**Background**
University clean rooms and small sensor makers pattern 100 mm wafers in short runs. They need a manual tabletop mask aligner: one operator lays a photomask over a resist-coated wafer, lines the two up under a microscope and exposes the resist to ultraviolet light. We expect to sell 60 a year.

**Goals**
- Wafers of 100 mm, 0.525 mm thick, in soft, hard and vacuum contact; other substrates to 3.5 mm in soft contact. Masks 126.6 mm square, 2.3 to 4.5 mm thick.
- Alignment to 1 µm, with at least ±4 mm in x and y and ±4° of rotation.
- An alignment gap of up to 40 µm, set in steps of 10 µm or finer.
- Two marks seen at once, 40 to 90 mm apart; microscope travel 70 x 70 mm.
- Hard contact with at least 80 N.
- Exposure from 350 to 450 nm, even within 5% over the wafer.
- 15 wafers an hour. Mask holder and wafer support change without tools.

**Constraints**
- Footprint 900 x 1,200 mm on a laboratory table; monitor and microscope may reach past it. Height 900 mm, under a shelf. Mass 350 kg in all.
- Supplies: 230 V, at most 700 W; air at 5.5 bar; nitrogen above 1.5 bar; vacuum below 200 mbar absolute.
- Clean room at 20 to 24 °C, wiped with alcohol. People walk past and lean on the table.
- Opening the lamp's housing must put the lamp out. Electrical safety to IEC 61010-1.
- Works cost at most €30,000.

The maker is an instrument builder with machining, sheet metal and assembly. Its regular suppliers offer castings, extrusions, mouldings, stone, optics, circuit boards, heat treatment, plating, painting and standard machine parts.

The designer's answer:

### What the brief asks of the machine

- **Stack height.** Mask and substrate together measure 2.8 to 8.0 mm, and the wafer must meet the mask anywhere in that range.
- **Three scales of lift.** Loading needs millimetres, thickness needs millimetres set once per batch, and the gap needs micrometres.
- **Contact load.** Nitrogen at 0.15 bar under the wafer, out to an 88 mm groove, gives 0.015 × π/4 × 88² = 91 N. At the regulator's limit of 0.2 bar it is 122 N, which the levelling must hold.
- **Fine motion.** One micrometre must be easy to set by hand.

### Where the light goes, and what moves

| Choice | Taken | Alternative | Why it loses |
|---|---|---|---|
| Light path | lying down, folded twice | upright column | The path from arc to mask is about 534 mm. Stood upright, with the lamp house on top, the machine is about 1,010 mm high; 900 is allowed |
| From viewing to exposing | light unit runs 180 mm forward, microscope on its roof | stage runs under a fixed lamp | The aligned pair would be started and stopped after every alignment |
| Source | 350 W mercury lamp | 500 W lamp | About 600 W becomes 750 W; 700 is allowed |
| Base plate | aluminium, 28.5 mm | steel, same size | Adds some 60 kg and uses up the mass allowance |
| Alignment drive | hand micrometers | motors | Motors, drives and control would go against the cost aim |

The machine stands on a granite slab of 800 x 1,050 x 85 mm. At about 200 kg it is slow to move when someone leans on the table. A 150 mm slab would add about 150 kg and break the limit.

An air cylinder of 20 mm bore moves the light unit, since it must go out and back for every wafer. It pushes with π/4 × 20² × 0.55 = 173 N. The microscope first rises 30 mm, so its objectives pass 36 mm over the mask holder even at the lowest focus. An end lock holds it up without air.

### Three lifts in series

One screw of 0.5 mm pitch could do everything, but the 8 mm loading lift would take 16 turns per wafer. I split the job:

- **Gap:** an M20 x 0.5 nut turned 36° moves 0.5 × 36/360 = 0.05 mm. Its knob sits at 141 mm radius and travels 89 mm, so each 5 µm notch is about 9 mm of hand movement.
- **Contact:** a face cam lifts 8 mm on three ramps. Each ends in a flat, so contact force cannot drive the lever back.
- **Thickness:** a 1:3 wedge moved 21 mm by an M10 screw gives 7 mm. The screw's lead angle of 3° keeps the setting.

### Making wafer and mask parallel

The chuck sits on a plate carried by three 6 mm pins, which rest on a flat air-filled silicone tube. The plate can sink 1 mm and tilt until the wafer lies flat on the mask. A coned piston then pushes three shoes against the pins and locks them. I estimate a holding force of 150 N, still to be tested.

### Setting one micrometre by hand

X and y tables run on size 9 profile rails; rotation runs in a crossed roller bearing. Springs keep every table against its micrometer, which takes out screw play. On a 50 mm thimble with 0.5 mm pitch, 1 µm is π × 50/500 = 0.31 mm at the rim.

The front is taken up by loading, so the y micrometer sits on the left and pushes a 45° face that turns its motion into y, one to one. The rotation micrometer acts at 63 mm radius; ±5° takes 63 × sin 5° = 5.5 mm each way.

### Holding mask and wafer

The mask sits in a 127.6 mm nest under its holder. A 2 mm vacuum groove at 58 mm radius pulls with 2π × 58 × 2 × 0.08 = 58 N, against a mask weight of at most 2 N. The holder slides into a 45° dovetail, where two thumb screws with coned tips wedge it. The chuck rests loose on a slide that comes out 145 mm. Both change without tools.

A soft silicone lip round the chuck closes the vacuum chamber. It stands 0.75 mm over the chuck, so 0.2 mm over a standard wafer.

### Lamp and safety

The lamp ignites at 20 kV, so its bare live metal keeps 25 mm from earth. Three knobs centre the burning arc from outside. Six interlock switches watch two doors, two hatches, the igniter cover and the screwed lid. Lifted off, the lid takes its hatch and that hatch's switch along, still pressed, so it also presses a switch of its own on the lamp house's front wall. The same loop holds a nitrogen flow switch, a thermal cut-out and a relay that drops with the main switch.

### Materials and processes for 60 a year

Sixty sets do not pay for casting patterns or press tools. Frames are therefore milled plates and covers are laser-cut, folded sheet. Pockets get rounded inside corners, mostly 3.5 or 6.5 mm, and sheets bend at an inner radius equal to their thickness.

| Pieces | Material | Process |
|---|---|---|
| Slab | granite | sawn, ground, lapped |
| Base plate, stage plates, tables, optics box | aluminium 6061-T6 | milled, mostly anodised |
| Console covers | stainless 304 | laser, folded, polished |
| Cam, wedge, levelling plate and pins | stainless 420 | milled or turned, hardened, ground or lapped |
| Brake piston and shoes | stainless 440C | turned, hardened, ground |
| Gap nut, push nut, tappets | bronze CuSn12 | turned or milled |
| Mask holder | stainless 420 | milled, nest lapped |
| Chuck | aluminium 6061-T6 | turned, lapped, hard anodised |
| Chuck lip | silicone | pressed in a two-part mould |
| Lamp socket and anode cooler | brass C360 | milled or turned, nickel-plated |
| Heat shield | steel DC01 | laser, folded, powder coated |

**Bought:** rails, bearings, ball spline, cylinders, valves, micrometers, lamp, reflector, lenses, mirrors, objectives, viewing head, cameras, controller, monitor and the lamp's power supply, which stands apart.

### Order of assembly

1. Lift parts into the base plate, then stage walls, tables and levelling head.
2. Base onto the slab; exposure rails, sled, cylinder and transport slide.
3. Optics box, built aside, onto the sled; then lamp house and lamp.
4. Inner walls, valves, electrics, panels and hoods.
5. Manipulator; stand and microscope as one unit from the bench; viewing head and monitor.
6. Chuck and mask holder last. Then level the head, set the throttles, centre the lamp, and test for leaks and earthing.

### Check against the brief

| Target | Verdict |
|---|---|
| Stack 2.8 to 8.0 mm | met: 1.9 to 8.9 mm |
| Three contact modes at 0.525 mm | to be tested; the lip is sized for this wafer |
| Alignment 1 µm | to be tested |
| ±4 mm, ±4° | met: ±5 mm, ±5° |
| Gap 40 µm, steps of 10 | met: 50 µm in steps of 5 |
| Marks 40 to 90 mm apart | met: 32 to 100 mm |
| Microscope travel 70 x 70 mm | met: 80 x 80 mm |
| Hard contact 80 N | 91 N by pressure and area; brake to be tested |
| 350 to 450 nm, even within 5% | to be tested; 3% estimated |
| 15 wafers an hour | to be tested |
| Change without tools | met |
| Footprint 900 x 1,200 mm | met for the machine: slab 800 x 1,050 mm, about 1,135 mm deep with the wafer slide drawn; the lamp's supply isn't in the model, and its place outside this area must be agreed with the buyer |
| Height 900 mm | met in use: about 775 mm, monitor tilted to its highest; missed at a lamp change, when the lamp is lifted out to about 950 mm. I ask the buyer whether the shelf can be taken down for that; a no holds up the release |
| Mass 350 kg | 290 kg estimated; to be weighed |
| 700 W | about 600 W estimated; to be tested |
| Air 5.5 bar, nitrogen 1.5 bar, vacuum 200 mbar | nitrogen met: used at 0.2 bar at most; cylinders and mask groove are reckoned at 5.5 bar and 200 mbar, and to be tested there |
| Clean room, 20 to 24 °C, alcohol | not shown; particles, drift of the alignment over these 4 °C, and wiping of finishes, plastics and seals are to be tested |
| People walking past and leaning on the table | not shown; the shift of wafer against mask has to be measured while someone walks past and while someone leans |
| Lamp out when opened | met for doors, hatches, igniter cover and lid |
| IEC 61010-1 | missed while the light unit's gaps are unguarded; the rest to be tested |
| €30,000 | not costed; bought parts and shop hours must be priced before release; hand micrometers, stock rails and untooled plate and sheet serve it |

**Weak spots I accept, but for the first**

- The gaps between the running light unit, stage and consoles are unguarded. The eyepieces also come 180 mm towards the operator, who must sit back. This is the hardest point for the safety assessment. Unlike the rest, it must change before release: fixed guards keep passers-by out of the gaps, and the unit runs, out or back, only while the operator sits back and holds a button with each hand; letting go must stop it. Still to be worked out are the guards' shape round the microscope's travel, the buttons' places, and a valve that holds the cylinder where it is, since the present one always drives it to one end. The model has none of these yet.
- The microscope's travel is not centred on the wafer: 50 mm towards the operator, 30 mm behind.
- Substrates thicker than 0.75 mm stand above the chuck's lip, so they get no vacuum contact.
- With one full field selected, I expect the far rim to dim to about 40%.
- A 100 N hand on the drawn slide loads its carriages with 100 × 163.5/29 = 560 N and 660 N. The slide is for loading, not for leaning on.

design.py (build123d, millimetres) builds the pieces and their assembly, and ends with product, the parts list, where each made piece names the folder of its shop programs. Its other words: bodies: what moves as one, the first standing still; joins: how the copies of a body hold; joints: a tree, each at 0 in the pose drawn; stops: copies that meet at the end of a range; loops: pins that close a linkage; couples: gears, screws, belts and cables; followers: pushed along until they touch; springs: their two ends; order: each copy with the way it comes from, and how far; show: about six seconds of the product at work; along: threaded on before the wire is fixed; pushed: stays until it is moved on; yearly: how many are made in a year; spec: the ratings, loads, sizes and flows of such a product; drives: what moves each axis; tools: tool points with their payload; unit: two parts of one bought reducer or screw; harnesses: wires and cables with their ends, holds and runs, cut to length. Part 1 of 15:

FILE: design.py
import math
from collections import Counter

from build123d import *


X, Y, Z = Vector(1, 0, 0), Vector(0, 1, 0), Vector(0, 0, 1)
CUT = Mode.SUBTRACT
SIDES = (-1, 1)  # left, right

# A pair is a span (from, to). Heights count from the deck, depths from the origin of the module.

# ---- Base and consoles; origin: middle of the deck's front edge
SLAB_W, SLAB_Y, SLAB_T, SLAB_EDGE = 800, (-118, 932), 85, 2
FOOT_D, FOOT_H, FOOT_STUD = 40, 20, 10
FEET = [(s * 218, y) for y in (28, 715) for s in SIDES]
SKIN, WALL = 1.5, 2  # outer and inner sheet
BASE_X, BASE_Y, BASE_Z = 298, (SKIN, 746.5), (-30, -SKIN)
BASE_TOP = BASE_Z[1]
DECK_H = SLAB_T + FOOT_H - BASE_Z[0]
DEPTH, CONSOLE_H, CHANNEL_X = 750, 255, 95
PANEL_Y, PANEL_LEAN = 151, 14
PANEL_X = (CHANNEL_X + WALL + 0.2, BASE_X - 0.2)
PANEL_FOOT_Y, HOOD_Y = 256, 234
WALL_FLANGE, WALL_FLANGE_Y = 20, (262, 740)
PANEL_TAB_Y, PANEL_TAB_LOW, PILOT_AT, PILOT_L = 219.5, 235, (226.5, 243), 6  # a pin of wall and hood holds each upper corner of a panel
KEY_HOLE_Y, KEY_HOLE_D = (300, 450), 9  # in the inner walls: the sled's screws and dowels are run up to them one by one
BRIDGE_Y = 670  # front edge of the cover over the channel, a finger's room behind the exposure unit
HOOD_SLOTS = [((148, 238), 345), ((174, 204), 384)]
TRIM_SCREW_Y = (112, 622)
REST_X, REST_Y, REST_TOP, REST_CORNER, REST_EDGE = (138, 298), (-10, 92), 15, (198, 14), 6
REST_SCREW_X, REST_SCREW_Z = (171, 269), -16
SOCKET_PLATE_X, SOCKET_PLATE_Y, SOCKET_PLATE_Z, SOCKET_RIM = (-278, -CHANNEL_X), (385, 465), (CONSOLE_H - SKIN, 260.5), 6
LIGHT_SOCKETS, UMBILICAL_X, UMBILICAL_Y, CONSOLE_SOCKET_Y = [(-250, 425), (-200, 425)], -160, (424, 437, 450), 405
TRENCH, TRENCH_W, TRENCH_DEEP, TRENCH_R = [(-66, 153), (146, 153), (146, 285)], 22, 16, 40  # for the stage's hoses and leads
LIFTING_HOLES, SLAB_INSERTS, INSERT_D, INSERT_L = [(s * 282, y) for y in (280, 600) for s in SIDES], [(s * 200, y) for y in (-250, 250) for s in SIDES], 20, 40

# ---- Instruments; places are across and up the sloping panels
SWITCH_AT, SWITCH_PLATE, SWITCH_KNOB_D = (-249, 137), 65, 62
BUTTON_AT, PANEL_HOLE = (-174, 158), 22.3
DIMMERS_AT = [(-254, 20), (-213, 20)]
REGULATORS_AT = [(x, 20) for x in (150, 202, 254)]
BUSH_D, CLIP_L = 10, 8  # threaded bush of dimmers and regulators; depth of the frames behind the panel
GAUGES_AT, GAUGE_BEZEL, GAUGE_BODY = [(213, 61), (264, 61)], 41, 35
TOUCH_AT, TOUCH_BEZEL, TOUCH_BODY, TOUCH_SCREEN, RUN_LAMP_AT = (196, 176), (195, 142), (183, 130), (117, 88), (-83, 22)
TOUCH_DEEP, GAUGE_DEEP, BUTTON_DEEP, DIMMER_DEEP, SWITCH_BLOCK_Z, SOURCE_Z = 48, 28, 32, 12, (-60, -12), (-70, 33)
REGULATOR_BODY, REGULATOR_PORT_Z, REGULATOR_ELBOW_RISE, SWITCH_POLES, SWITCH_ROWS = (16, 18, 32), -22, 35, 12, 28

# ---- Electrics and pneumatics; origin as for the base
CHASSIS_X, CHASSIS_FOOT, CHASSIS_TOP, CHASSIS_Y, EAR_Y, EAR_Z = 134, 26, 235, {-1: (500, 660), 1: (320, 630)}, 283, (22, 58)
CHASSIS_TIES = {"mains rear": (-1, 645, 22, Y), "mains front": (-1, 515, 22, Y), "left rear": (-1, 645, 218, Y), "left front": (-1, 515, 218, Y),
                "earth rear": (-1, 590, 42, Y), "earth front": (-1, 515, 42, Y), "stage": (1, 298, 40, Z), "switches": (1, 395, 78, Y), "coils": (1, 450, 60, Y), "panel": (1, 420, 98, Y)}
DIN_W, DIN_HAT, DIN_H, DIN_L, DIN_AT = 35, 27, 7.5, 130, {-1: (580, 115), 1: (392, 165)}  # top-hat rail EN 60715
BOARD_AT, BOARD_SIZE, BOARD_T, BOARD_HOLES, STANDOFF_L = (545, 160), (160, 100), 1.6, (150, 90), 10
HEADERS_AT = {"J1": (70, 14, 90), "J2": (-46, 36, 0), "J3": (-50, -36, 0), "J4": (-16, -36, 0), "J5": (20, -36, 0), "J6": (-70, -14, 90), "J7": (-70, 12, 90),
              "J8": (55, -36, 0), "J9": (0, 36, 0), "J10": (46, 36, 0), "J11": (70, -12, 90)}  # middle and angle of each row of pins
MANIFOLD_W, MANIFOLD_H, GALLERY_X, GALLERY_Z, GALLERY_D, STATION_PITCH, MANIFOLD_SCREW_X = 48, 22, 16, 10, 8.8, 16, 8
AIR_AT, AIR_STATIONS = (250, 480), ("brake", "x_brake", "lift", "y_brake", "shutter", "slide")
VACUUM_AT, VACUUM_STATIONS = (212, 360), ("chamber", "mask", "wafer", "cooling")
UNIONS_X, UNION_Z, INLET_AT, MONITOR_SOCKET_AT, REAR_VENTS_AT = {"nitrogen": 160, "vacuum": 184, "air": 208}, 20, (-250, 45), (260, 200), (-200, 200)
SERVICE_X, SERVICE_Z = {"nitrogen": 140, "air": 240}, 110  # filter regulators behind the rear panel
DUMP_W, DUMP_Z, DUMP_TOP = 26, (28, 64), 52  # the dump valve: width, its span behind the air manifold, top of its coil
GROMMET_HOLE, GROMMET_BORES, CROSSING_AT, RAM_LINES_AT, LOOP_AT = 20, (14, 9), (728, 100), (672, 60), (722, 215)  # in the inner walls
EARTH_STUDS_AT, PANEL_EARTH_AT, SIDE_EARTH_AT, REAR_EARTH_AT = [(-215, 690), (-190, 675)], (-150, 240), (685, 110), (-215, 120)

# ---- Stage; origin: the wafer's axis, on the deck
WAFER_Y = 87
STAGE_X, STAGE_Y = (83, 93), 85
FRONT_Y, BACK_Y = (-83.5, -76.5), (77, STAGE_Y)
SIDE_TOP, STAGE_TOP = 143, 168
MOUTH_X, MOUTH_Z, MOUTH_NOTCH, FRONT_HOLE_AT = 77, 113, (13, 109), (-21, 69)
SHELF_X, SHELF_OUT, SHELF_Z = 60, 72, (95, 103)
CATCH_X, CATCH_OUT, CATCH_Z, CATCH_SCREW_PITCH, CATCH_PAD_T, CATCH_PAD_SCREW_Y = (46, 70), 20, (103, 111), 12, 2, -100.5
HOLDER_X, HOLDER_FRONT, TONGUE_X, TONGUE_Z = 74, -72, 80, (160, 164)
CLAMP_Y, CLAMP_Z = (-69, 26), 163
DOVETAIL_LAND, DOVETAIL_PLAY, CLAMP_TIP_D = 0.5, 0.3, 1  # flanks at 45 degrees
LEAD_IN, LEAD_IN_L = 1.5, 6  # at the mouths of the grooves and the ends of the tongues
MASK_FEED, MASK_SOCKET = (-51, -46), (-71, 96)
SCOOP_R, SCOOP_DEEP = 220, 4  # the thumb's scoop in the holder's front edge
RAIL_SEAMS = {"Left": [(81.5, 161.5), (93, 161.5)], "Right": [(81.5, 161.5), (88, 161.5), (88, 150), (93, 150)]}
MASK_SIDE, MASK_T, NEST_SIDE, NEST_DEEP, WINDOW_D = 126.6, 2.3, 127.6, 1, 104  # 5 inch mask
WINDOW_SLOPE, WINDOW_BEVELS = 30, [(WINDOW_D / 2, (163, 164.5)), (64, (164.5, STAGE_TOP))]  # radius at the foot, heights
MASK_GROOVE_R, MASK_GROOVE_W, MASK_GROOVE_DEEP, LOCATOR_D = 58, 2, 2, 2.5
PURGE_X, PURGE_Y, PURGE_Z, JET_Z, JET_PITCH = 45, (69, BACK_Y[0]), (147, 158), 154.5, 15
WAFER_D, WAFER_T, WAFER_FLAT = 100, 0.525, 32.5  # 100 mm wafer
DECK_SLOT_W, LEVER_STEM_D, LEVER_KNOB_D, LEVER_KNOB_Z, LEVER_STUD = 7, 6, 12, (3, 19), 4
# Lift
LEVER_ANGLE, LEVER_W, LEVER_SCREW_Y = 208, 16, 4
LEVER_PIT, PIT_R, PIT_FLOOR = [(-37, -36), (-37, 34), (-95, 62), (-152, 62), (-152, -76), (-112, -76)], 10, -17.5  # the arms swing in it, under the deck
GAP_DROP_R, GAP_ARM_Z, CAM_DROP_R, CAM_ARM_Z = 54, (-16, -10), 72, (-9, -3)
GAP_SWING, GAP_REACH, GAP_Z, GAP_THREAD, GAP_PITCH = 36, 141, (1, 5), 20, 0.5
NUT_HUB_D, NUT_FLANGE_D, NUT_FOOT, GAP_STEPS, GAP_LINE_L = 30, 50, -9.5, 10, 8
THRUST_Z, KEY_R, THRUST_WASHER, CAM_BUSH = (5.5, 9), 36, (38, 62, 1.5), (10, 14)
CAM_SWING, CAM_REACH, CAM_Z, CAM_D, CAM_LIFT = 54, 120, (9.5, 13.5), 88, 8
RAMP_R, RAMP_W, RAMP_MID, RAMP_RUN, RAMP_DWELL = 38, 10, 25, 27, 9
LOBE_RISE, LOBE_ANGLES, LOBE_LEAD, LEVER_SWITCH_ANGLES, BRACKET_ARC = 3.2, (-13, 32), 8, (334, 296), (297, 345)
GAP_SWITCH_ANGLE, GAP_LOBE = 14, 3  # the separation lever closes this switch in its last notch
DETENT_ANGLE, DETENT_GAP, NOTCH_D, NOTCH_DEEP, DETENT_TOP = 75, 0.25, 4, 0.4, 16
TAPPET_ANGLES, POST_ANGLES, POST_R, POST_D, POST_FOOT, POST_H = (90, 210, 330), (0, 120, 240), 54, 8, 10, 50
STOP_R, STOP_D, STOP_FOOT = 100, 5, PIT_FLOOR - 8
LIFT_Z, GUIDE_BUSH = (22.5, 28.5), (12, 16)
LIFT_SPRING_X, LIFT_SPRING_Z = 37, (25.5, 49)
WEDGE_W, WEDGE_Y, WEDGE_TOP, WEDGE_SLOPE = 28, (-24, 27), 51, 1 / 3
INCLINE_Y, INCLINE_Z = (-42, 30), 39  # its height on the axis
DIAL_Z, DIAL_THREAD, DIAL_PITCH, DIAL_SHAFT = 22, 10, 1.5, 6
PUSH_Y, PUSH_TRAVEL, FINGER_Z, BALL_Y, BALL_D = (-58.5, -49), (-18, 3), 44, -18, 8
# Tables
BED_Z, Y_TABLE_Z, X_TABLE_Z = (44, 52), (62, 70), (80, 92)
BED_PORTS, TABLE_BORE = [(x, 69) for x in (75, 61, -48, -64)], 60  # air tube, brake, wafer and chamber vacuum
TABLE_HALF, STAGE_TRAVEL, STAGE_TURN = 55, 5, 5
Y_ANVIL_X, Y_ANVIL_HEEL, Y_ANVIL_BACK = (-80, -62), -66, 32
BEARING_D, BEARING_OD, BEARING_Z, BEARING_COVER_D, BEARING_NIP = 40, 65, (82, 92), 86, 0.25
CARRIER_Z, CARRIER_Y = (95.5, 100.5), 42
SPINDLE_D, SPINDLE_THREAD, SPLINE_OD, SPLINE_Z, SPLINE_BALL = 13, 8, 24, (64.5, 100.5), 2
MIC_Y, MIC_Z, MIC_PITCH, MIC_STEM, MIC_TIP_D, MIC_REACH, MIC_SLEEVE_D, MIC_ZERO = -17, 86, 0.5, 18, 8, 21, 46, 24
THETA_Y, THETA_Z, THETA_LUG_X, THETA_STEM, THETA_PIN_D = -63, 90, (30, 50), 10, 10
SPRING_D, SPRING_L, SPRING_SEAT, SPRING_THREAD, SPRING_PLUG_L = 6, 36, 6.5, 8, 8
X_SPRING_AT, THETA_SPRING_AT = (-74, 15, MIC_Z), (-39.5, THETA_Y, THETA_Z)
Y_SPRINGS_AT = [(s * 30, BACK_Y[0] - SPRING_L, 66) for s in SIDES]
# Levelling head
HEAD_D, HEAD_Z, PIN_GUIDE_Z, LEVEL_D, LEVEL_Z = 84, (107, 115), (115, 123.5), 76, (124.5, 132)
LEVEL_PIN_R, LEVEL_PIN_D, LEVEL_PIN_ANGLES, AIR_TUBE_D, AIR_TUBE_W = 25, 6, (90, 210, 330), 5, 9.7
PIN_CONE, PIN_SLOT_W, PIN_SLOT_L = 1.5, 4, 3
AIR_TUBE_Z, AIR_TUBE_ARC, AIR_TUBE_TAIL, PIN_FOOT_D, HEAD_STUB = 111.5, (78, 345), 40, 12, 8
BRAKE_D, BRAKE_Z, BRAKE_SEAL_Z, BRAKE_CONE, BRAKE_SPRING_Z = 25, (110, 122), 113.5, 15, 113
SHOE_D, SHOE_R, SHOE_CROWN, SHOE_PLAY = 4, 11, 6, 0.08
BRAKE_PORT, VACUUM_WAYS, BELLOWS_D, BELLOWS_H, BELLOWS_SUNK = 60, [(18, 105), (26, 125)], 8, 3.5, 2  # radius and angle of the ways to wafer and chamber
PULL_R, PULL_ANGLES, PULL_BORE, PULL_SPRING_Z, WAY_D = 35, (75, 195, 315), 7, (111, 121.5), 2
# Chuck and transport slide
SLIDE_X, SLIDE_Y, SLIDE_Z, SLIDE_TRAVEL = 62, (-70, 57), (133, 139), 145
SLIDE_ARM_X, HANDLE_X, HANDLE_Y = 42, (38, 76), (-144, -136)
GUIDE_X, GUIDE_Y, GUIDE_TOP, GROOVE_ROOM = (58, 68), (-68, 62), 142, 0.2
SLIDE_RAIL_L, SLIDE_TAIL_X, SLIDE_TAIL_Y, SLIDE_BLOCKS_Y = 205, (40, 56.5), 74, (-121.5, -92.5)
BRACKET_W, BRACKET_Y, BRACKET_Z, BRACKET_SCREW_Y = 23, (-132, -43), (116, 123), (-63, -50)
DOG_T, DOG_LOW, DOG_SCREW_X, BUMPER_AT, BUMPER_D, BUMPER_L = 3, 125, (44, 52.5), (43.75, 128.5), 6, 3  # the slide's outer stop
UPSTAND_W, UPSTAND_T, UPSTAND_TOP, TAIL_WINDOW_X, TAIL_WINDOW_Z = 6.5, 3.5, 132, (24, 72), (120, 142)
CHUCK_D, CHUCK_RIM_D, CHUCK_SPIGOT_D, CHUCK_RIM_Z, CHUCK_TOP = 108, 116, 78, 147, 151.1
CHUCK_SEAT_Z, LIP_GROOVE, CHUCK_GROOVES, CHUCK_GROOVE_W, CHAMBER_R = 143, (0.6, 2), (24, 48, 72, 88), 1.2, 34.5
LIP_Z, LIP_ROOT, LIP_T, WAFER_PIN_H = (CHUCK_RIM_Z, CHUCK_TOP + 0.75), CHUCK_TOP - 0.7, 0.5, 0.4
CHUCK_KEY_AT, SLIDE_DETENT_Y = (-42.5, 0), -55

# ---- Exposure unit; origin as for the base
EXPOSE_STROKE = 180
BOX_X, BOX_Y, BOX_Z = (81, 91), (184, 640), (172, 335)
NOSE_T, NOSE_SCREW_X, LEG_Y, PLATE_T = 6, 51, 360, 8
SLED_Z, FLOOR_TOP, ROOF_TOP = (14.5, 29.5), 182, 347
RAM_Z, RAM_PIVOT_Y, LUG_Y = 50, 730, (440, 455)
CLEVIS_FOOT_X, CLEVIS_FOOT_T, CLEVIS_CHEEK_X, CLEVIS_Z, CLEVIS_W, CLEVIS_PIN_D = 36, 10, (8.1, 20), (RAM_Z - 18, RAM_Z + 11), 20, 8
# The condenser (f 60) spreads the arc's image over twelve rod lenses. Their far ends lie in the focal plane of the front lens (f 230), which lays
# the twelve beams over each other: a field of 115, even within 3% over the wafer, leaning 0.6 degrees at most.
LENS_Y, LENS_D, LENS_SEAT_Z, LENS_CELL_TOP, CUSHION_CORD, CUSHION_GAP = WAFER_Y + EXPOSE_STROKE, 130, 190, 195, 2, 1.6
LENS_CLEAR, LENS_CROWN, LENS_RING_D, OPTIC_CLEAR, CONDENSER_CROWN = 114, 16.1, 152, 34, 5.6
LENSLET_D, LENSLET_L, LENSLET_R, LENSLET_RINGS = 6, 17, 5.6, [(3.6, 3, 0), (9.6, 9, 20)]  # radius, number and first angle of each ring
BEAM_Z, OPTIC_D, OPTIC_T, CELL_SCREW_R = 262, 50, 4, 30
BULKHEAD_Y, BULKHEAD_T, BULKHEAD_LOW = (474, 438, 404), 12, 200
SCREEN_SCREW_X, LEG_BUSH_AT, BACK_TOP = 55, (72, 190), 205
OPTICS_WINDOW_Y, OPTICS_WINDOW_Z, COVER_LAP = (330, 436), (266, 318), 9
TURN_MIRROR, COLD_MIRROR, MIRROR_T, CLIP_REACH, CLIP_T, CLIP_BENT = (128, 160), (110, 110), 4, 11, 0.3, 0.2
SHUTTER_X, SHUTTER_Y, SHUTTER_BAR_Z, SHUTTER_STROKE = 20, 497, (158, 168), 50
BLADE_X, BLADE_GAP, BLADE_GUIDE_X, BLADE_GUIDE_Z, BLADE_GUIDE_T, BLADE_GUIDE_SCREW_Z = 27, 1.75, (24, 38), (240, 284), 5, (255, 269)
SINK_Z = (140, 150, 185)  # underside, root and tip of the fins
SINK_L, FIN_COUNT, FIN_PITCH, FIN_T = 100, 12, 12, 3
SENSOR_BAR_Z, UNIT_LINES_Z, BACK_WINDOW_X, BRAKE_HOSE_AT = (-13, -10), 115, (46, 77), (22, 427)
ACCESS_X, ACCESS_STEP_X, ACCESS_TOPS, ACCESS_LAP, RAM_NOTCH_X = 70, 11, (138, 98), 4, 22  # the way in to the shutter's cylinder
ACCESS_SCREWS, LAMP_RELAY_AT, LAMP_RELAY_SIZE, LAMP_RELAY_HOLES = [(-75.5, 40), (75.5, 40), (-75.5, 130), (75.5, 90)], (5, 155), (16, 28, 14), 36
COLD_MIRROR_PLAY = 0.3

# ---- Lamp house; origin: the lamp's axis, on the deck
LAMP_Y, HOUSE_HALF, HOUSE_Z = 565, 100, (345, 565)
HOUSE_X, LID_T = HOUSE_HALF - SKIN, 10
SHIELD_X, SHIELD_Y, SHIELD_Z, SHIELD_REAR = 127, -119, (268, 614), (-43, 45)
TIE_AT, TIE_SIDE = (37, 609), 8
IGNITER_X, IGNITER_Y, IGNITER_Z, IGNITER_T = 103, (HOUSE_HALF, 175), (335, 620), 3
IGNITER_POSTS, POST_STUB = [(s * 85, z) for z in (360, 595) for s in SIDES], 8
ARC_Z, ELLIPSE_A, ELLIPSE_B, REFLECTOR_RIM, REFLECTOR_NECK = 395, 138, 83, 172, 62
# Three knobs outside bring the burning arc to the focus, 3 each way. All bare live metal stands 25 or more from earth, for the igniter's 20 kV.
CENTRING_Z, CENTRING_TRAVEL, LAMP_ROD_X = 466, 3, 48
CENTRING_SCREW_Z, CENTRING_NUT_Z, LAMP_ROD_D, LAMP_ROD_L, LAMP_BASE = (-37, 32), (-42, -20), 8, 196, 55
LAMP_CARRIER_Y, LAMP_CARRIER_Z, LAMP_EAR_X, LAMP_EAR_TOP = (-80, -40), (458, 474), (50, 58), 496
LAMP_SADDLE_X, LAMP_SADDLE_Z, CROSS_ROD_Y, CROSS_ROD_D = (-46, 24), (481, 495), (-74, -46), 6
ECCENTRIC_AT, ECCENTRIC_D, ECCENTRIC_TOP, HEIGHT_SCREW_AT, LAMP_KNOB_Z = (-36, -61.5), 14, 503, (0, -60), 576
LAMP_HOLDER_X, LAMP_HOLDER_Y, HOLDER_Z, LAMP_POSTS = 21, (-70, -42), (505, 525), [(s * 13, HEIGHT_SCREW_AT[1]) for s in SIDES]
SOCKET_SIDE, SOCKET_TOP, TERMINAL_Z, INSULATOR_D, INSULATOR_L, COOLER_D, COOLER_CORE, COOLER_FINS = 14, 522, 482, 16, 30, 20, 9, (5, 10, 15)
JAW_X, JAW_Y, JAW_Z, JAW_PLAY, THUMB_SCREW_AT, SOCKET_HEAD_X, SOCKET_ARM = (-15, 13), 3.5, (476, 505), 0.2, (-1.5, 497), 12.5, (25, 513)
ANODE_LEAD_X, ANODE_LUG_H, ANODE_POST_X, WING_T, PILLAR_SIZE = 19, 9, 67, 9, (7, 12)  # the anode's lead rises beside the lamp
LID_OPENING_X, LID_OPENING_Y, LID_HATCH_T, LID_HATCH_LAP, LID_HATCH_PLAY, LID_HATCH_SCREW_X = 72, (-39, 29), 6, (10, 3), 0.2, 77
VENT_Y, VENT_SIZE, VENT_PITCH, BAFFLE_SIZE, BAFFLE_POST_X = (sum(LID_OPENING_Y) / 2, 60), (96, 7), 13, (124, 58), 56  # in hatch and lid
HATCH_PIN_AT, HATCH_PIN_L, LID_FINGER, SWITCH_ROLLER_X = (-46, 86.85), 14, (7, 12, 9), 9
DOOR_HOOK, THERMOSTAT_AT, THERMOSTAT_HOLES, COVER_SWITCH_Z, FLOW_HOLE_AT = 3, (-45, 520), 24, 490, (80, 86)
NOZZLE_AT, NOZZLE_Z, NOZZLE_D, NOZZLE_BEND, NOZZLE_REACH = (55, 88), (340, 358), 5, 10, 67  # it blows on the anode base
IGNITER_AT, IGNITER_SIZE, LAMP_INLET_AT, LAMP_EARTH_AT, COVER_EARTH_AT = (-15, 440), (100, 70, 45), (0, 368), (-35, 360), (45, 580)
DOOR_SWITCH_Z, DOOR_PLUNGER, HATCH_LAP, HATCH_SCREW_AT = (405, 495), 13.6, 12, (38, 85)
LAMP_LEAD_HOLES, LEAD_HOLE_D = [(0, 505), (72, 410), (-72, 450), (72, 450)], 8  # cathode, anode, door switches

# ---- Manipulator, lift and focus; origin as for the base
SCAN_X, SCAN_Y = (-40, 40), (-23, 57)
CROSS_X, CROSS_Y, CROSS_Z = 90, (205, 347), (357, 366)
SCAN_PIN_Y, SCAN_PIN_D, SCAN_PIN_L, BUFFER_D, BUFFER_L, SCAN_BRAKES_AT, SCAN_BRAKE_HOLES = 263, 6, 40, 10, 5, [(-22, 284), (28, 246)], 16
SCAN_BRAKE_SIZES = {"Y scan brake": (33, 20, 155), "X scan brake": (25, 12, 55)}  # body, pad and force; y also bears the exposure slide's starts and stops
TOP_X, TOP_Y, TOP_Z = (-80, 146), (198, 325), (376, 388)
GRIP_AT, GRIP_D, GRIP_Z = (161, 240), 32, (302, 390)
GRIP_BUTTON_Z, BAR_Y, BAR_Z, BAR_R, BAR_END = (345, 367), (-3, 13), (359, 369), 3.5, 233
GRIP_FLAT, GRIP_WAY_Y, GRIP_WAY_Z, WINDOW_X, WINDOW_Y, SLEEVE_PITCH = -9, -7, 381, (-22, 6), (229.5, 252), 2.4  # way of the buttons' leads
STAND_X, STAND_FRONT, STAND_TOP, STAND_FOOT, STAND_SCREW_X = 45, 140, 519, (58, 398), 51.5
STAND_SIDE = [(STAND_FRONT, 424), (172, 424, 10.5), (202, TOP_Z[1]), (323, TOP_Z[1]), (323, 402), (268, STAND_TOP), (STAND_FRONT, STAND_TOP)]
HOLLOW_X, HOLLOW_Y, HOLLOW_TOP, STAND_PORT_Y, STAND_PORT_Z, STAND_SOCKET_AT = 37, (212, 278), 480, 258, (420, 454, 470), (235, 432)
LIFT_STROKE, JACK_Y, JACK_Z = 30, 172, 448
JACK_WELL_X, JACK_WELL_Y = 25, (JACK_Y - 24, JACK_Y + 52)
RISER_X, RISER_Y, RISER_Z = 48, (122, 130), (425, 523)
CAP_X, CAP_Y, CAP_TOP, APRON_Z, APRON_CORNER, APRON_HOLE_AT = 34, (85.5, 186), 536, (516, 539), 4, (20, 533)
FOCUS_X, FOCUS_Y, FOCUS_Z, FOCUS_TRAVEL = 33, (86, 112), (424, 513), 10
PINION_AT, MODULE, PINION_TEETH, BACKLASH, RACK_W, RACK_Z = (104, 443), 0.5, 24, 0.04, 8, (428, 460)
FOCUS_SHAFT_D, FOCUS_BUSH_D, PINION_HUB, SHAFT_FLAT = 6, 10, (10.5, 11), 2.5
BALANCE_X, BALANCE_Z, ANCHOR_D, ANCHOR_L = 29, (429.5, 517), 3, 14
FINE_RATIO, FINE_SPINDLE_D, FINE_FLAT, GEAR_NOSE, GEAR_NOSE_L = 25, 4, 1.5, 12, 6
PLANET_CAGE_X, SUN_D, SUN_X = (FOCUS_X + 2, FOCUS_X + 9), 8, (FOCUS_X + 4, FOCUS_X + 7)
GEAR_CASE_D, FOCUS_KNOB_X, FOCUS_KNOB_D, FINE_KNOB_X, FINE_KNOB_D = 28, (44, 73), 34, (74, 94), 27
FIBRE_D, VIDEO_D, VIDEO_ENTRY, ROOF_ENTRY = 6, 7, (97, 468), (45, 423)
LEAD_WAYS, LEAD_WAY_D, SOCKET_DEEP = [(s * 13, 92) for s in SIDES], 8, 9  # of the cameras
SADDLE_Y, SADDLE_SCREW_X, SADDLE_H, SADDLE_WAY_X, LEDGE_X = 152, 21, 10, 13, -70

# ---- Microscope; origin: midway between the objectives, on the deck
SCOPE_Y, SCOPE_X, SCOPE_Z, SCOPE_BACK = 60, 105, (279, 416), 38
CHIN, BROW = (-28, 333), (-15, 346)  # ends of the slanted band on the front
COVER_T, ROOM_X, ROOM_Z = 2, 88, (291, 404)
SWIVEL_TURN, SWIVEL_R, SWIVEL_D, ARM_X = 4, 62, 8, 78
SWIVEL_PAD, SWIVEL_PAD_Y, SWIVEL_WASHER = (110, 8, 0.5), (-9.5, 22), (8.2, 18, 1)  # PTFE on both faces of the arm
TUBE_X, TUBE_RANGE, TUBE_W, TUBE_Z, TUBE_DEEP, LIGHT_BORE = 29, (16, 50), 27, (241, 338), 18, 18
INDEX_Z, INDEX_W, INDEX_DEEP = (270, 276), 1, 0.3
PRISM, SPLITTER, APERTURE, FIELD_PRISM, BEAM_D = 15, 12.5, 8, 8, 15
POST_FOOT_Z, CELL_Z, CELL_BORE, DIVERGING_Z, TRIM_FLAT = 330, (298, 322), 13, 293.5, 1
# From each objective the light runs parallel through the focus pair (f -45 and 50, 5 apart) and outward to a fixed tube lens (f 100), so the spacing leaves
# the focus alone. A Porro prism turns it in again, to an image on the knife edge; a cube on the way sends a like image up to the camera, 5 times life size
# under a 10x objective. All these folds lie in one plane, so both half fields stand the same way up, each on its own side. The knife edge sends them down,
# and a mirror forward to the relay lens (f 50), which passes a field of 5.6 on, parallel, to the viewing head (f 180, field 20).
FOLD_Z, RETURN_Z, PORRO_X, TUBE_LENS_X, TUBE_LENS_D = 350, 380, 68, (60.5, 63.5), 16
BENCH_X, BENCH_Z, BENCH_ARCH_Z, BENCH_NOTCH_X, BENCH_POCKET_X, BENCH_SCREWS, BENCH_PINS = (59.5, 69), (340, 393), 361.5, 10.5, 27, (52, 367), (38, 367)
CAMERA_X, CAMERA_Z, CAMERA_SIDE, CAMERA_NOSE, CAMERA_NOSE_L, CAMERA_LOCK_Z = 17, 393.5, 18, 12, 6.5, 389.7
RELAY_D, RELAY_T, RELAY_Y, RELAY_TUBE_D, RELAY_SPIGOT, RELAY_ROOM, STALK_T = 10, 2.5, -42, 12, 8, 3, 7
SELECTOR_SWING, CRANK_R, CRANK_DETENT_R, CRANK_W, FRONT_WALL, PAD_Y = 20, 8.5, 14, 7, 5.5, 32
TUBE_RODS, TUBE_ROD_D = [(-13, 317), (13, 328)], 5  # close to the spacing screw, so that the tubes cannot cock
SPACING_AT, TRIM_AT, TRIM_TICKS, SELECTOR_Z, STOP_KNOB_AT = (-13, 333), (-14, 304), 10, 344, (60, 374)
SPACING_SCREW_Z, TRIM_DRUM_D, TRIM_SCALE_Z, TICK_W, TICK_SAW_D = (-102, 20), 9, (8, 10.5), 0.4, 8
CONTROL_D, BUSH_THREAD, BUSH_L, WAVE_GAP, COLLAR_D, COLLAR_L = 5, 14, 10, 0.6, 10, 6  # shafts of the small knobs
ILLUMINATOR_Z, IRIS_AT, BLOCK_L, COLLECTOR_END, FIBRE_PORT, ILLUMINATOR_L = 266, 34, 43, 102, 115, 125
BLOCK_HALF, COLLECTOR_STEPS, SPACING_KNOB_STEPS = 12, [(20, 66), (17, 71), (23, COLLECTOR_END, 0.5)], [(12, 15), (14, 27, 0.8)]  # diameter, end, chamfer
SPIGOT_D, IRIS_D, IRIS_T, IRIS_SWING, FILTER_D, FILTER_AT, CAP_SPIGOT, ROD_MIRROR_D = 12, 15, 5, 20, 14, 88, 8, 10
TURRET_APEX, TURRET_LEAN, TURRET_D = 259, 20, 57
TURRET_CHAMFER = 3  # the two leaning discs clear each other at the closest spacing
OBJECTIVE_SEAT, OBJECTIVE_L, OBJECTIVE_D, RMS = 47, 28, 24, 20.32  # RMS objective thread
NOSE_SPIGOT_D, NOSE_SPIGOT_L, NOSE_FLAT, HEAD_GROOVE_D, GROOVE_W = 18, 8, 8, 37, 4.2  # what the set screws of nosepieces and viewing head enter
ELBOW_X, ELBOW_Y, ELBOW_Z, ELBOW_CHIN, HEAD_SEAT_D = 37, -64, (352, 386), (12, 20), 42.05
VIEW_SIDE = [(-130, 388), (-22, 408), (-22, 469, 4), (-110, 462)]
PORT_Y, PORT_TOP, PORT_CAP_H = -92, 484, 16
BINO_AT, BINO_RISE, EYE_X, BINO_L, EYEPIECE_L = (-119, 422), 12, 36, 108, 56
PRISM_HOUSING, HOUSING_LEAN = [(0, 27, -3, 52, 10), (45, 31, -4, 53, 14), (92, 33.5, -3, 50, 9)], 55  # along, across, up, width, length of the flanks
BINO_HINGE_D, BINO_HINGE_Y, EYE_SCALE, HOUSING_SCREW_AT = 38, 19, (6, 145, 60), (-21, -20.5)  # the scale's ticks, first angle and arc

# ---- Monitor; origin: middle of its face
MONITOR_AT, MONITOR_YAW, MONITOR_TILT = (456, 312, 472), -15, -9
MONITOR_SIZE, SCREEN_SIZE, SCREEN_UP, MONITOR_BACK, VESA, VESA_DEEP = (385, 323), (338, 270), 10, 50, 100, 10
MONITOR_SWIVEL, MONITOR_NOD = (-3, 30), (-8, 9)
MAST_AT, MAST_TOP, KNUCKLE_Y, PILLAR_W = (252, 668), 444, 82, 60

# ---- Screw and dowel patterns
# Base and consoles
PANEL_SCREW_X, WALL_SCREW_Y, HOOD_SCREW_X, REAR_SCREW_X, SOCKET_SCREW_PITCH = (120, 197, 274), (280, 500, 720), (130, 270), (-270, -90, 90, 270), 50
DIN_SCREW_X, INLET_SCREW_X, PILLAR_SCREW_R, MAST_SCREW_R = 50, 20, 20, 23
# Stage
STAGE_FOOT_SCREW_Y, STAGE_DOWEL_Y, FRONT_SCREW_Z, BACK_SCREW_Z, BED_SCREW_Y = {-1: (-70, 70), 1: (-70, 45)}, (-55, 30), (26, 68, 106), (26, 78, 130), (-55, 0, 55)
TOP_RAIL_SCREW_Y, GUIDE_SCREW_Y, FACING_SCREWS, SHELF_SCREW_X, HOLDER_BAR_SCREW_X = 50, 28, [(-41, 8), (41, 8), (0, 88)], 40, 66
DETENT_SCREW_Y, ANVIL_SCREWS, BEARING_SCREW_R, HANDLE_SCREW_X = 8, [(-71, y) for y in (3, 26)], 37, (45.5, 58.5)
# Exposure unit
SLED_SCREW_Y, SLED_DOWEL_Y, FLOOR_SCREW_Y, LEG_SCREW_Z, BOX_BACK_SCREW_Z = (420, 473, 527, 580), (390, 610), (205, 335), (55, 155), (55, 185)
BULKHEAD_SCREW_Z, SHUTTER_BAR_SCREW_Y, SINK_SCREW_Y, MIRROR_SCREW_Y, CLIP_SCREW_Y = (210, 245), 7, 35, 45, 25
CLEVIS_SCREW_X, LUG_SCREW_X, NOSE_SCREW_Z, ROOF_SCREW_Y = 29, 20, (222, 322), (200, 315, 430)
# Lamp house
LAMP_FLOOR_SCREW_Y, HOUSE_SCREW_Z, HOUSE_SCREW_X = 60, (375, 535), 65
SHIELD_SCREW_X, IGNITER_SCREW_X, LAMP_INLET_SCREW = (-70, -25, 25, 70), 40, 12.5
# Manipulator, lift and focus
STAND_SCREW_Y, STAND_DOWEL_Y, GRIP_SCREW_Y, CAP_SCREW_X = (214, 312), (228, 298), (0, 9), (-22, 0, 22)
APRON_SCREW_X, RACK_SCREW_PITCH, ARM_SCREW_X, ARM_SCREW_Y = 28, 20, 24, (92, 105)
# Microscope
LOWER_SCREW_X, LOWER_SCREW_Z, UPPER_SCREW_X, UPPER_SCREW_Z, BACK_COVER_SCREW_X = (-93, 0, 93), (286, 325), 100, (354, 410), 97
BACK_COVER_SCREW_Z, PAD_SCREW_X, ELBOW_SCREW_X, ELBOW_SCREW_Z, ILLUMINATOR_SCREW_Y = (286, 408), 20, 26, (364, 378), 9.5

# ---- Profile rails and the places of the carriages along them
SLED_RAIL_L, SLED_RAIL_X, SLED_RAIL_Y, SLED_BLOCKS = 470, 60, 415, (-25, 195)
ROOF_RAIL_L, ROOF_RAIL_X, ROOF_RAIL_Y, ROOF_BLOCKS = SLIDE_RAIL_L, 50, 299.5, (-64.5, 30.5)
CROSS_RAIL_L, CROSS_RAIL_Y, CROSS_BLOCKS = 175, 45, (-32, 32)
LIFT_RAIL_X, LIFT_RAIL_Z, LIFT_BLOCKS = 36, 471.5, (-31.5, 1.5)
FOCUS_RAIL_L, FOCUS_RAIL_X, FOCUS_RAIL_Z, FOCUS_BLOCKS = 80, 15, 470, (-15, 15)
SHORT_RAIL_L, Y_RAIL_X, X_RAIL_Y, TABLE_BLOCKS = 95, 50, 43, (-27, 27)

# ---- Fits and standard parts
PRESS, PLAY = 0.02, 0.04  # interference of pins and bushes; play of running fits, which comes off the shaft
DOWEL_D, DOWEL_Z = 5, (-10, 6)  # from the joint face
DOWEL_SLOT_L = 6  # the second dowel of a pair stands in a slot that points at the first, and takes up the scatter of their distance
GLASS_ROOM = 1.2  # round the edge of a pane
PIPE, PIPE_DEEP = 9.728, 8  # pipe thread G1/8
PITCH = {2: 0.4, 3: 0.5, 4: 0.7, 5: 0.8, 6: 1, 8: 1.25, PIPE: 0.907, 10: 1.5, 12: 1.75}
CLEARANCE = {2: 2.4, 3: 3.4, 4: 4.5, 5: 5.5, 6: 6.6}
COUNTERBORE = {3: 6, 4: 8, 5: 10, 6: 11}
CAP_HEAD = {2: 3.8, 3: 5.5, 4: 7, 5: 8.5, 6: 10}
CLINCH = {3: (4.2, 6.4, 1.5), 4: (5.4, 7.9, 2)}  # clinch nuts: shank, body, its height
CLINCH_SHANK, STUD_THREAD_L, STUD_SEAT, STUD_KNURL = 1.4, 7, 5, 5.1
KEY = {2: 1.5, 3: 2.5, 4: 3, 5: 4, 6: 5}
# Ball plunger M4: length, ball
PLUNGER_L, PLUNGER_BALL = 9, 2.5
# Subminiature microswitch: thickness, pitch of its holes, hinge and swing of the lever, roller at rest, terminals
MICRO_T, MICRO_HOLES, MICRO_HINGE, MICRO_SWING, MICRO_ROLLER, ROLLER_D, MICRO_TABS = 6.4, 9.5, (-8.6, 7.6), 12.5, (6.3, 14.4), 4.8, (-8, 0.8, 8)
# Fittings: length of the straight push-in; axis and reach of the elbow; lengths of barb, throttle, branch and bulkhead union
PUSH_IN_L, ELBOW_AXIS, ELBOW_REACH, BARB_L, THROTTLE_L, BRANCH_L, BRANCH_X, UNION_L = 16.7, 12, 18.5, 7.5, 28, 30, 5.5, 20
# Flow switch: diameter, length, height of its leads
FLOW_D, FLOW_L, FLOW_LEAD_Z = 12, 26, 12
# Elbow G1/8 for a 6 mm tube: thread length, height of the hexagon, body, axis, reach, depth of the tube, narrowest bore
BIG_STUB, BIG_HEX, BIG_BODY, BIG_AXIS, BIG_REACH, BIG_INSERT, BIG_ORIFICE = 6, 5, 12.8, 14, 21, 17, 4.2
# Solenoid valve: length, width, height, outlets, far end of the coil
VALVE_L, VALVE_W, VALVE_H, OUTLET_X, COIL_X = 46, 15, 18, 17, -50
# Filter regulator G1/8: width of the body, its ports' axis over the bracket, holes of the bracket
SERVICE_W, SERVICE_AXIS, SERVICE_HOLES = 32, 20, [(s * 21, 18, 0) for s in SIDES]
# Rail devices: width, height, depth, height of the front, depth of the shoulders
DIN_DEVICES = {"Controller": (110, 100, 77, 62, 62), "Power supply": (40, 125, 118, 110, 105), "Breaker": (35.6, 85, 75, 45, 50), "Earth block": (16, 60, 45, 30, 40), "End stop": (8, 45, 35, 20, 25)}
TERMINALS = {"Controller": (5, 12, 16), "Power supply": (7.5, 3, 2), "Breaker": (17.8, 2, 2), "Earth block": (5, 3, 3)}  # pitch, number below and above
HOSE_BORE = {3: 2, 4: 2.5, 6: 4}
# Sheathed cables: diameter by kind and number of cores; colours of the cores to DIN 47100
CONTROL, FEEDER, SENSOR, SCREENED, POWER = "0.14 control cable", "0.25 control cable", "0.14 sensor robot cable", "0.08 screened twisted pair robot cable", "0.75 sheathed cable"
CABLE_D = {CONTROL: {2: 3.2, 3: 3.4, 4: 3.6, 6: 4.2, 8: 4.9, 12: 5.6, 16: 6.1}, FEEDER: {2: 3.6}, SENSOR: {2: 2.7, 3: 2.9}, SCREENED: {2: 3, 4: 3.8, 6: 4.4}, POWER: {2: 5.4}}
CORE_COLOURS = "white brown green yellow grey pink blue red black violet grey-pink red-blue white-green brown-green white-yellow yellow-brown".split()
# The room that a plug takes in its socket: width, height, depth
PLUG_ROOM = {"JST SH 4": (5.2, 3, 2.6), "JST PH 2": (6, 4.7, 4.6), "JST PH 3": (8, 4.7, 4.6), "pluggable 5.08 2": (10.4, 15.2, 8.1), "RJ45": (11.9, 8.3, 2), "M12 8": (8.3, 8.3, 2)}
# Miniature profile rails: width, height, hole pitch, counterbore depth; carriages: top, underside, width, length, holes along, across, deep
RAIL = {9: (9, 6.5, 20, 3.5), 15: (15, 10, 40, 4.5)}
CARRIAGE = {9: (10, 2, 20, 28.9, 10, 15, 3), 15: (16, 4, 32, 42.1, 20, 25, 4)}
# ISO 6432 cylinders: barrel, cap, cap length, nose thread, its length, rod, neck, rod thread length, pivot without stroke, eye width, eye radius, port
ROUND_CYLINDER = {10: (11.3, 15, 12, 12, 12, 4, 16, 12, 48, 8, 6, 5), 20: (21.3, 27, 16, 22, 20, 8, 24, 20, 71, 16, 11, 9.73)}
# ISO 21287 cylinder of 25 bore
JACK_SIDE, JACK_L, JACK_HOLES, JACK_ROD, JACK_NECK = 39.5, 39 + LIFT_STROKE, 26, 10, 6
# Coil springs by outside, wire, active coils, free length and fitted length
COILS = {"Return spring": (SPRING_D, 0.8, 22, 52, SPRING_L), "Lift spring": (8, 0.7, 8, 32, LIFT_SPRING_Z[1] - LIFT_SPRING_Z[0]),
         "Brake spring": (SPRING_D, 0.7, 4, 12, BRAKE_Z[1] - BRAKE_SPRING_Z), "Pull spring": (SPRING_D, 0.5, 6, 14, PULL_SPRING_Z[1] - PULL_SPRING_Z[0]),
         "Cell spring": (17, 0.9, 3, 16, POST_FOOT_Z - CELL_Z[1]), "Balance spring": (7, 1.1, 51, 63.5, BALANCE_Z[1] - BALANCE_Z[0])}

# The interface board's headers: for each, the units at the far end and the nets of their pins. The controller's outputs switch the plus.
VALVE_NETS = {**{name: [name.upper(), "GND"] for name in AIR_STATIONS + VACUUM_STATIONS[:2]}, "wafer": ["WAFER", "HARD_CONTACT", "GND"]}
OUTPUTS = [net for nets in VALVE_NETS.values() for net in nets[:-1]]
INPUTS = ["LEVER_VACUUM", "LEVER_BRAKE", "CHAMBER_OK", "PRESSURE_OK", "SLIDE_OUT", "SLIDE_HOME", "SHUTTER_SHUT", "LIFT_DOWN", "LIFT_UP", "FREE_X", "FREE_Y", "ON_OFF", "IN_CONTACT"]
STAND_SIGNALS = dict(zip(("down", "up", "x", "y"), INPUTS[7:11]))
CAMERA_NETS = {k: ["+12V", "GND", f"VIDEO{k}", f"VIDEO{k}_GND"] for k in (1, 2)}
HEADERS = {
    "J1": {"supply": ["+24V", "GND"]},
    "J2": {"inputs": ["+24V_PLC", "GND", *INPUTS, "LIGHT"]},
    "J3": {"outputs": ["+24V_PLC", "GND", *OUTPUTS]},
    "J4": {name: VALVE_NETS[name] for name in VACUUM_STATIONS[:3]},
    "J5": {**{name: VALVE_NETS[name] for name in AIR_STATIONS}, "dump": ["+24V_IN", "GND"]},
    "J6": {"vacuum_switch": ["+24V_IN", "LEVER_VACUUM"], "brake_switch": ["+24V_IN", "LEVER_BRAKE"], "gap_switch": ["+24V_IN", "IN_CONTACT"]},
    "J7": {"touch": ["+24V_AUX", "GND"], "gauge1": ["+24V_IN", "GND", "CHAMBER_OK"], "gauge2": ["+24V_IN", "GND", "PRESSURE_OK"]},
    "J8": {"front_reed": ["+24V_IN", "SLIDE_OUT"], "rear_reed": ["+24V_IN", "SLIDE_HOME"]},
    "J9": {"reed": ["+24V_IN", "SHUTTER_SHUT"], "sensor": ["PHOTO", "GND"], "video1": CAMERA_NETS[1], "video2": CAMERA_NETS[2]},
    "J10": {"socket": [net for signal in STAND_SIGNALS.values() for net in ("+24V_IN", signal)], "button": ["+24V_IN", "ON_OFF"],
            "light1": ["+24V_AUX", "GND"], "light2": ["+24V_AUX", "GND"]},
    "J11": {"monitor": ["+24V_AUX", "GND", *CAMERA_NETS[1][2:], *CAMERA_NETS[2][2:]]}}
AMPS = {"supply": 3.3, "inputs": 0.5, "outputs": 0.45, "touch": 0.65, "monitor": 1.05, "light1": 0.2, "light2": 0.2, "video1": 0.1, "video2": 0.1}  # the others take 0.05 at most


# ======== Features

def both(half):
    return (-half, half)


def about(middle, size):
    return (middle - size / 2, middle + size / 2)


def mid(span):
    return (span[0] + span[1]) / 2


def polar(radius, angle):
    return (radius * math.cos(math.radians(angle)), radius * math.sin(math.radians(angle)))


def aim(at, way, across=None):
    """A place whose z points along way."""
    return Location(Plane(at, (Y if abs(way.X) > 0.9 else X) if across is None else across, way))


def outline(points):
    """A sketch through points (u, v); a third number rounds that corner."""
    with BuildSketch() as sketch:
        with BuildLine():
            Polyline(*[p[:2] for p in points], close=True)
        make_face()
        for u, v, radius in (p for p in points if len(p) > 2 and p[2]):
            fillet(sketch.vertices().sort_by_distance((u, v, 0))[0], radius)
    return sketch.sketch


def prism(axis, points, span, mode=Mode.ADD, on=Location()):
    """Extrudes an outline over a span of X (points are y, z), Y (x, z) or Z (x, y)."""
    plane = Plane.YZ.offset(span[0]) if axis == X else Plane.XZ.offset(-span[1]) if axis == Y else Plane.XY.offset(span[0])
    plane = Plane(on * plane.location)
    extrude(plane * outline(points), span[1] - span[0], dir=plane.z_dir, mode=mode)


def block(xs, ys, zs, mode=Mode.ADD, r=0, axis=Z, on=Location()):
    """A block between three spans; r rounds its edges along axis."""
    us, vs, span = (ys, zs, xs) if axis == X else (xs, zs, ys) if axis == Y else (xs, ys, zs)
    prism(axis, [(us[0], vs[0], r), (us[1], vs[0], r), (us[1], vs[1], r), (us[0], vs[1], r)], sorted(span), mode, on)

def rod(d, places, way, length, mode=Mode.ADD):
    """Cylinders that start at each place and run along way."""
    with Locations(*[aim(at, way) for at in places]):
        Cylinder(d / 2, length, align=(Align.CENTER, Align.CENTER, Align.MIN), mode=mode)


def bore(d, places, way, depth):
    rod(d, places, way, depth, CUT)


def disc(d, zs, mode=Mode.ADD, at=(0, 0)):
    rod(d, [(*at, zs[0])], Z, zs[1] - zs[0], mode)


def turned(profile, mode=Mode.ADD, on=Location()):
    """Revolves an outline (radius, z) about z."""
    revolve(on * (Plane.XZ * outline(profile)), Axis.Z.located(on), mode=mode)


def stepped(start, *steps, mode=Mode.ADD, on=Location()):
    """A shaft along z from start; each step is (diameter, end) or (diameter, end, chamfer at that end)."""
    profile, z = [(0, start)], start
    for d, end, *edge in steps:
        profile += [(d / 2, z)] + ([(d / 2, end - edge[0]), (d / 2 - edge[0], end)] if edge else [(d / 2, end)])
        z = end
    turned(profile + [(0, z)], mode, on)


def stud(d, tip, shoulder, pitch=None):
    """An outside thread along z, with a lead-in at its tip and a relief at the shoulder."""
    pitch, way = pitch or PITCH[d], math.copysign(1, shoulder - tip)
    r, root, relief = d / 2, d / 2 - 0.7 * pitch, shoulder - way * max(1, math.ceil(3 * pitch) / 2)
    turned([(0, tip), (root, tip), (r, tip + way * 0.7 * pitch), (r, relief), (root, relief), (root, shoulder), (0, shoulder)])


def passage(d, mouth, end, on):
    """A drilled way along z that ends in the drill's point."""
    turned([(0, mouth), (d / 2, mouth), (d / 2, end), (0, end + math.copysign(0.3 * d, end - mouth))], CUT, on)


def driver_slot(d, face, way):
    """A screwdriver slot across a head of diameter d, sunk from the height face along way."""
    width, deep = (1.2, 1.2) if d < 10 else (1.6, 1.5)
    block(both(d), both(width / 2), (face, face + way * deep), CUT)


def blend(sketch, d, radius):
    """Rounds the corners of a sketch that lie on the circle d."""
    fillet([v for v in sketch.vertices() if abs(math.hypot(v.X, v.Y) - d / 2) < 0.01], radius)


def slot(a, b, width, way, depth, mode=CUT):
    """A round-ended slot between the centres a and b, sunk along way."""
    a, b = Vector(a), Vector(b)
    with BuildSketch(Plane((a + b) / 2, (b - a).normalized(), way)) as sketch:
        SlotCenterToCenter((b - a).length, width)
    extrude(sketch.sketch, depth, dir=way, mode=mode)


def flare(xs, y, zs):
    """Widens the front mouth of a groove that runs along y between two heights."""
    prism(X, [(y, zs[0] - LEAD_IN), (y + LEAD_IN_L, zs[0]), (y + LEAD_IN_L, zs[1]), (y, zs[1] + LEAD_IN)], xs, CUT)


def folded(path, t):
    """The section of a sheet that lies left of path, bent with an inner radius of t."""
    points = [Vector(*p) for p in path]
    ways = [(b - a).normalized() for a, b in zip(points, points[1:])]
    near, far = [], []
    for p, a, b in zip(points, ways[:1] + ways, ways + ways[-1:]):
        q, turn = p + Z.cross(a + b) * (t / (1 + a.dot(b))), a.cross(b).Z
        radii = (0, 0) if abs(turn) < 1e-6 else (2 * t, t) if turn > 0 else (t, 2 * t)
        near.append((p.X, p.Y, radii[0]))
        far.append((q.X, q.Y, radii[1]))
    return near + far[::-1]


def sector(radius, angles):
    """The outline of a stop lug, or of the room it swings in."""
    return [(0, 0), *[polar(radius, angles[0] + (angles[1] - angles[0]) * k / 4) for k in range(5)]]


def ticks(d, zs, count, width=TICK_W):
    """Lines engraved, or flutes cut, round a drum."""
    with Locations((0, 0, mid(zs))), PolarLocations(d / 2, count):
        Box(1.5 * width, width, zs[1] - zs[0], mode=CUT)


def sockets(name):
    """The mouths of a bought unit's connectors."""
    for kind, at in SOCKETS.get(name, {}).items():
        wide, high, deep = PLUG_ROOM[kind]
        block(both(wide / 2), both(high / 2), (-deep, 0), CUT, on=at)


def screw_holes(name):
    """The clearance holes, counterbores, tapped holes and dowel holes that the list of fastenings gives this piece."""
    home, tools = PLACES[name][0].inverse(), []
    for screws in FASTENINGS.values():
        if name == screws.into or name in screws.through:
            cutter = screws.tapped_hole() if name == screws.into else screws.clearance_hole()
            tools += [home * seat * cutter for seat in screws.seats]
    if tools:
        add(tools, mode=CUT)
    for sheet, d, t, at in CLINCHED.values():
        if name == sheet:
            stepped(-t, (d, 0), mode=CUT, on=home * at)
    for pressed, (located, seats) in DOWELS.items():
        if name == pressed:
            for seat in seats:
                stepped(DOWEL_Z[0] - 2, (DOWEL_D - PRESS, 0), mode=CUT, on=home * seat)
        elif name == located:
            (first, second), deep = [Plane(home * seat) for seat in seats], DOWEL_Z[1] + 1.5
            room = (second.origin - first.origin).normalized() * (DOWEL_SLOT_L - DOWEL_D) / 2
            stepped(0, (DOWEL_D, deep), mode=CUT, on=first.location)
            slot(second.origin - room, second.origin + room, DOWEL_D, second.z_dir, deep)


# ======== Modules

DECK = Pos(0, 0, DECK_H)
PANEL = DECK * Pos(0, PANEL_Y, 0) * Rot(90 - PANEL_LEAN, 0, 0)
STAGE = DECK * Pos(0, WAFER_Y, 0)
LEVERS = STAGE * Rot(0, 0, LEVER_ANGLE)
LAMP = DECK * Pos(0, LAMP_Y, 0)
TURN_PLANE = DECK * Pos(0, LENS_Y, BEAM_Z) * Rot(-135, 0, 0)
COLD_PLANE = LAMP * Pos(0, 0, BEAM_Z) * Rot(45, 0, 0)
MIRROR_PINS = [COLD_PLANE * aim((s * BOX_X[0], -MIRROR_SCREW_Y, -5), X * s) for s in SIDES]
SCOPE = DECK * Pos(0, SCOPE_Y, 0)
TUBES = [SCOPE * Pos(s * TUBE_X, 0, 0) * Rot(0, 0, 90 - 90 * s) for s in SIDES]  # x points outward
TURRETS = [tube * Pos(0, 0, TURRET_APEX) * Rot(0, -TURRET_LEAN, 0) for tube in TUBES]
NOSES = [Rot(0, 0, a) * Rot(0, TURRET_LEAN, 0) for a in (0, 120, 240)]  # the objectives' axes in a turret
BINO = SCOPE * Pos(0, *BINO_AT) * Rot(90 - BINO_RISE, 0, 0)
MONITOR = DECK * Pos(*MONITOR_AT) * Rot(0, 0, MONITOR_YAW) * Rot(MONITOR_TILT, 0, 0)
MAST = DECK * Pos(*MAST_AT, 0)
KNUCKLE = MONITOR * Pos(0, KNUCKLE_Y, 0)
AIR, VACUUM = DECK * Pos(*AIR_AT, BASE_TOP), DECK * Pos(*VACUUM_AT, BASE_TOP)


def on_chassis(side, y, z):
    """A place on a console's mounting plate; z points away from it, y up."""
    return DECK * aim((side * (CHASSIS_X + WALL), y, z), X * side, Y * side)


def on_rear(x, z):
    return DECK * aim((x, BASE_Y[1] + WALL, z), Y, -X)


def stations(names):
    """The valves' places on a manifold, from the front."""
    return {name: Pos(0, (k - (len(names) - 1) / 2) * STATION_PITCH, MANIFOLD_H) for k, name in enumerate(names)}


def manifold_half(names):
    return len(names) * STATION_PITCH / 2 + 10


def gallery(names, across, end):
    """The mouth of a manifold's left (-1), middle (0) or right (1) gallery, at its front (-1) or rear (1)."""
    return aim((across * GALLERY_X, end * manifold_half(names), GALLERY_Z), Y * end)


def panel_y(z):
    """Depth of the consoles' sloping face at a height."""
    return PANEL_Y + z * math.tan(math.radians(PANEL_LEAN))


def incline_z(y):
    return INCLINE_Z + y * WEDGE_SLOPE


def radial(radius, angle, z):
    """A place round the stage's axis whose z points outward."""
    return aim((*polar(radius, angle), z), Vector(*polar(1, angle)), Z)
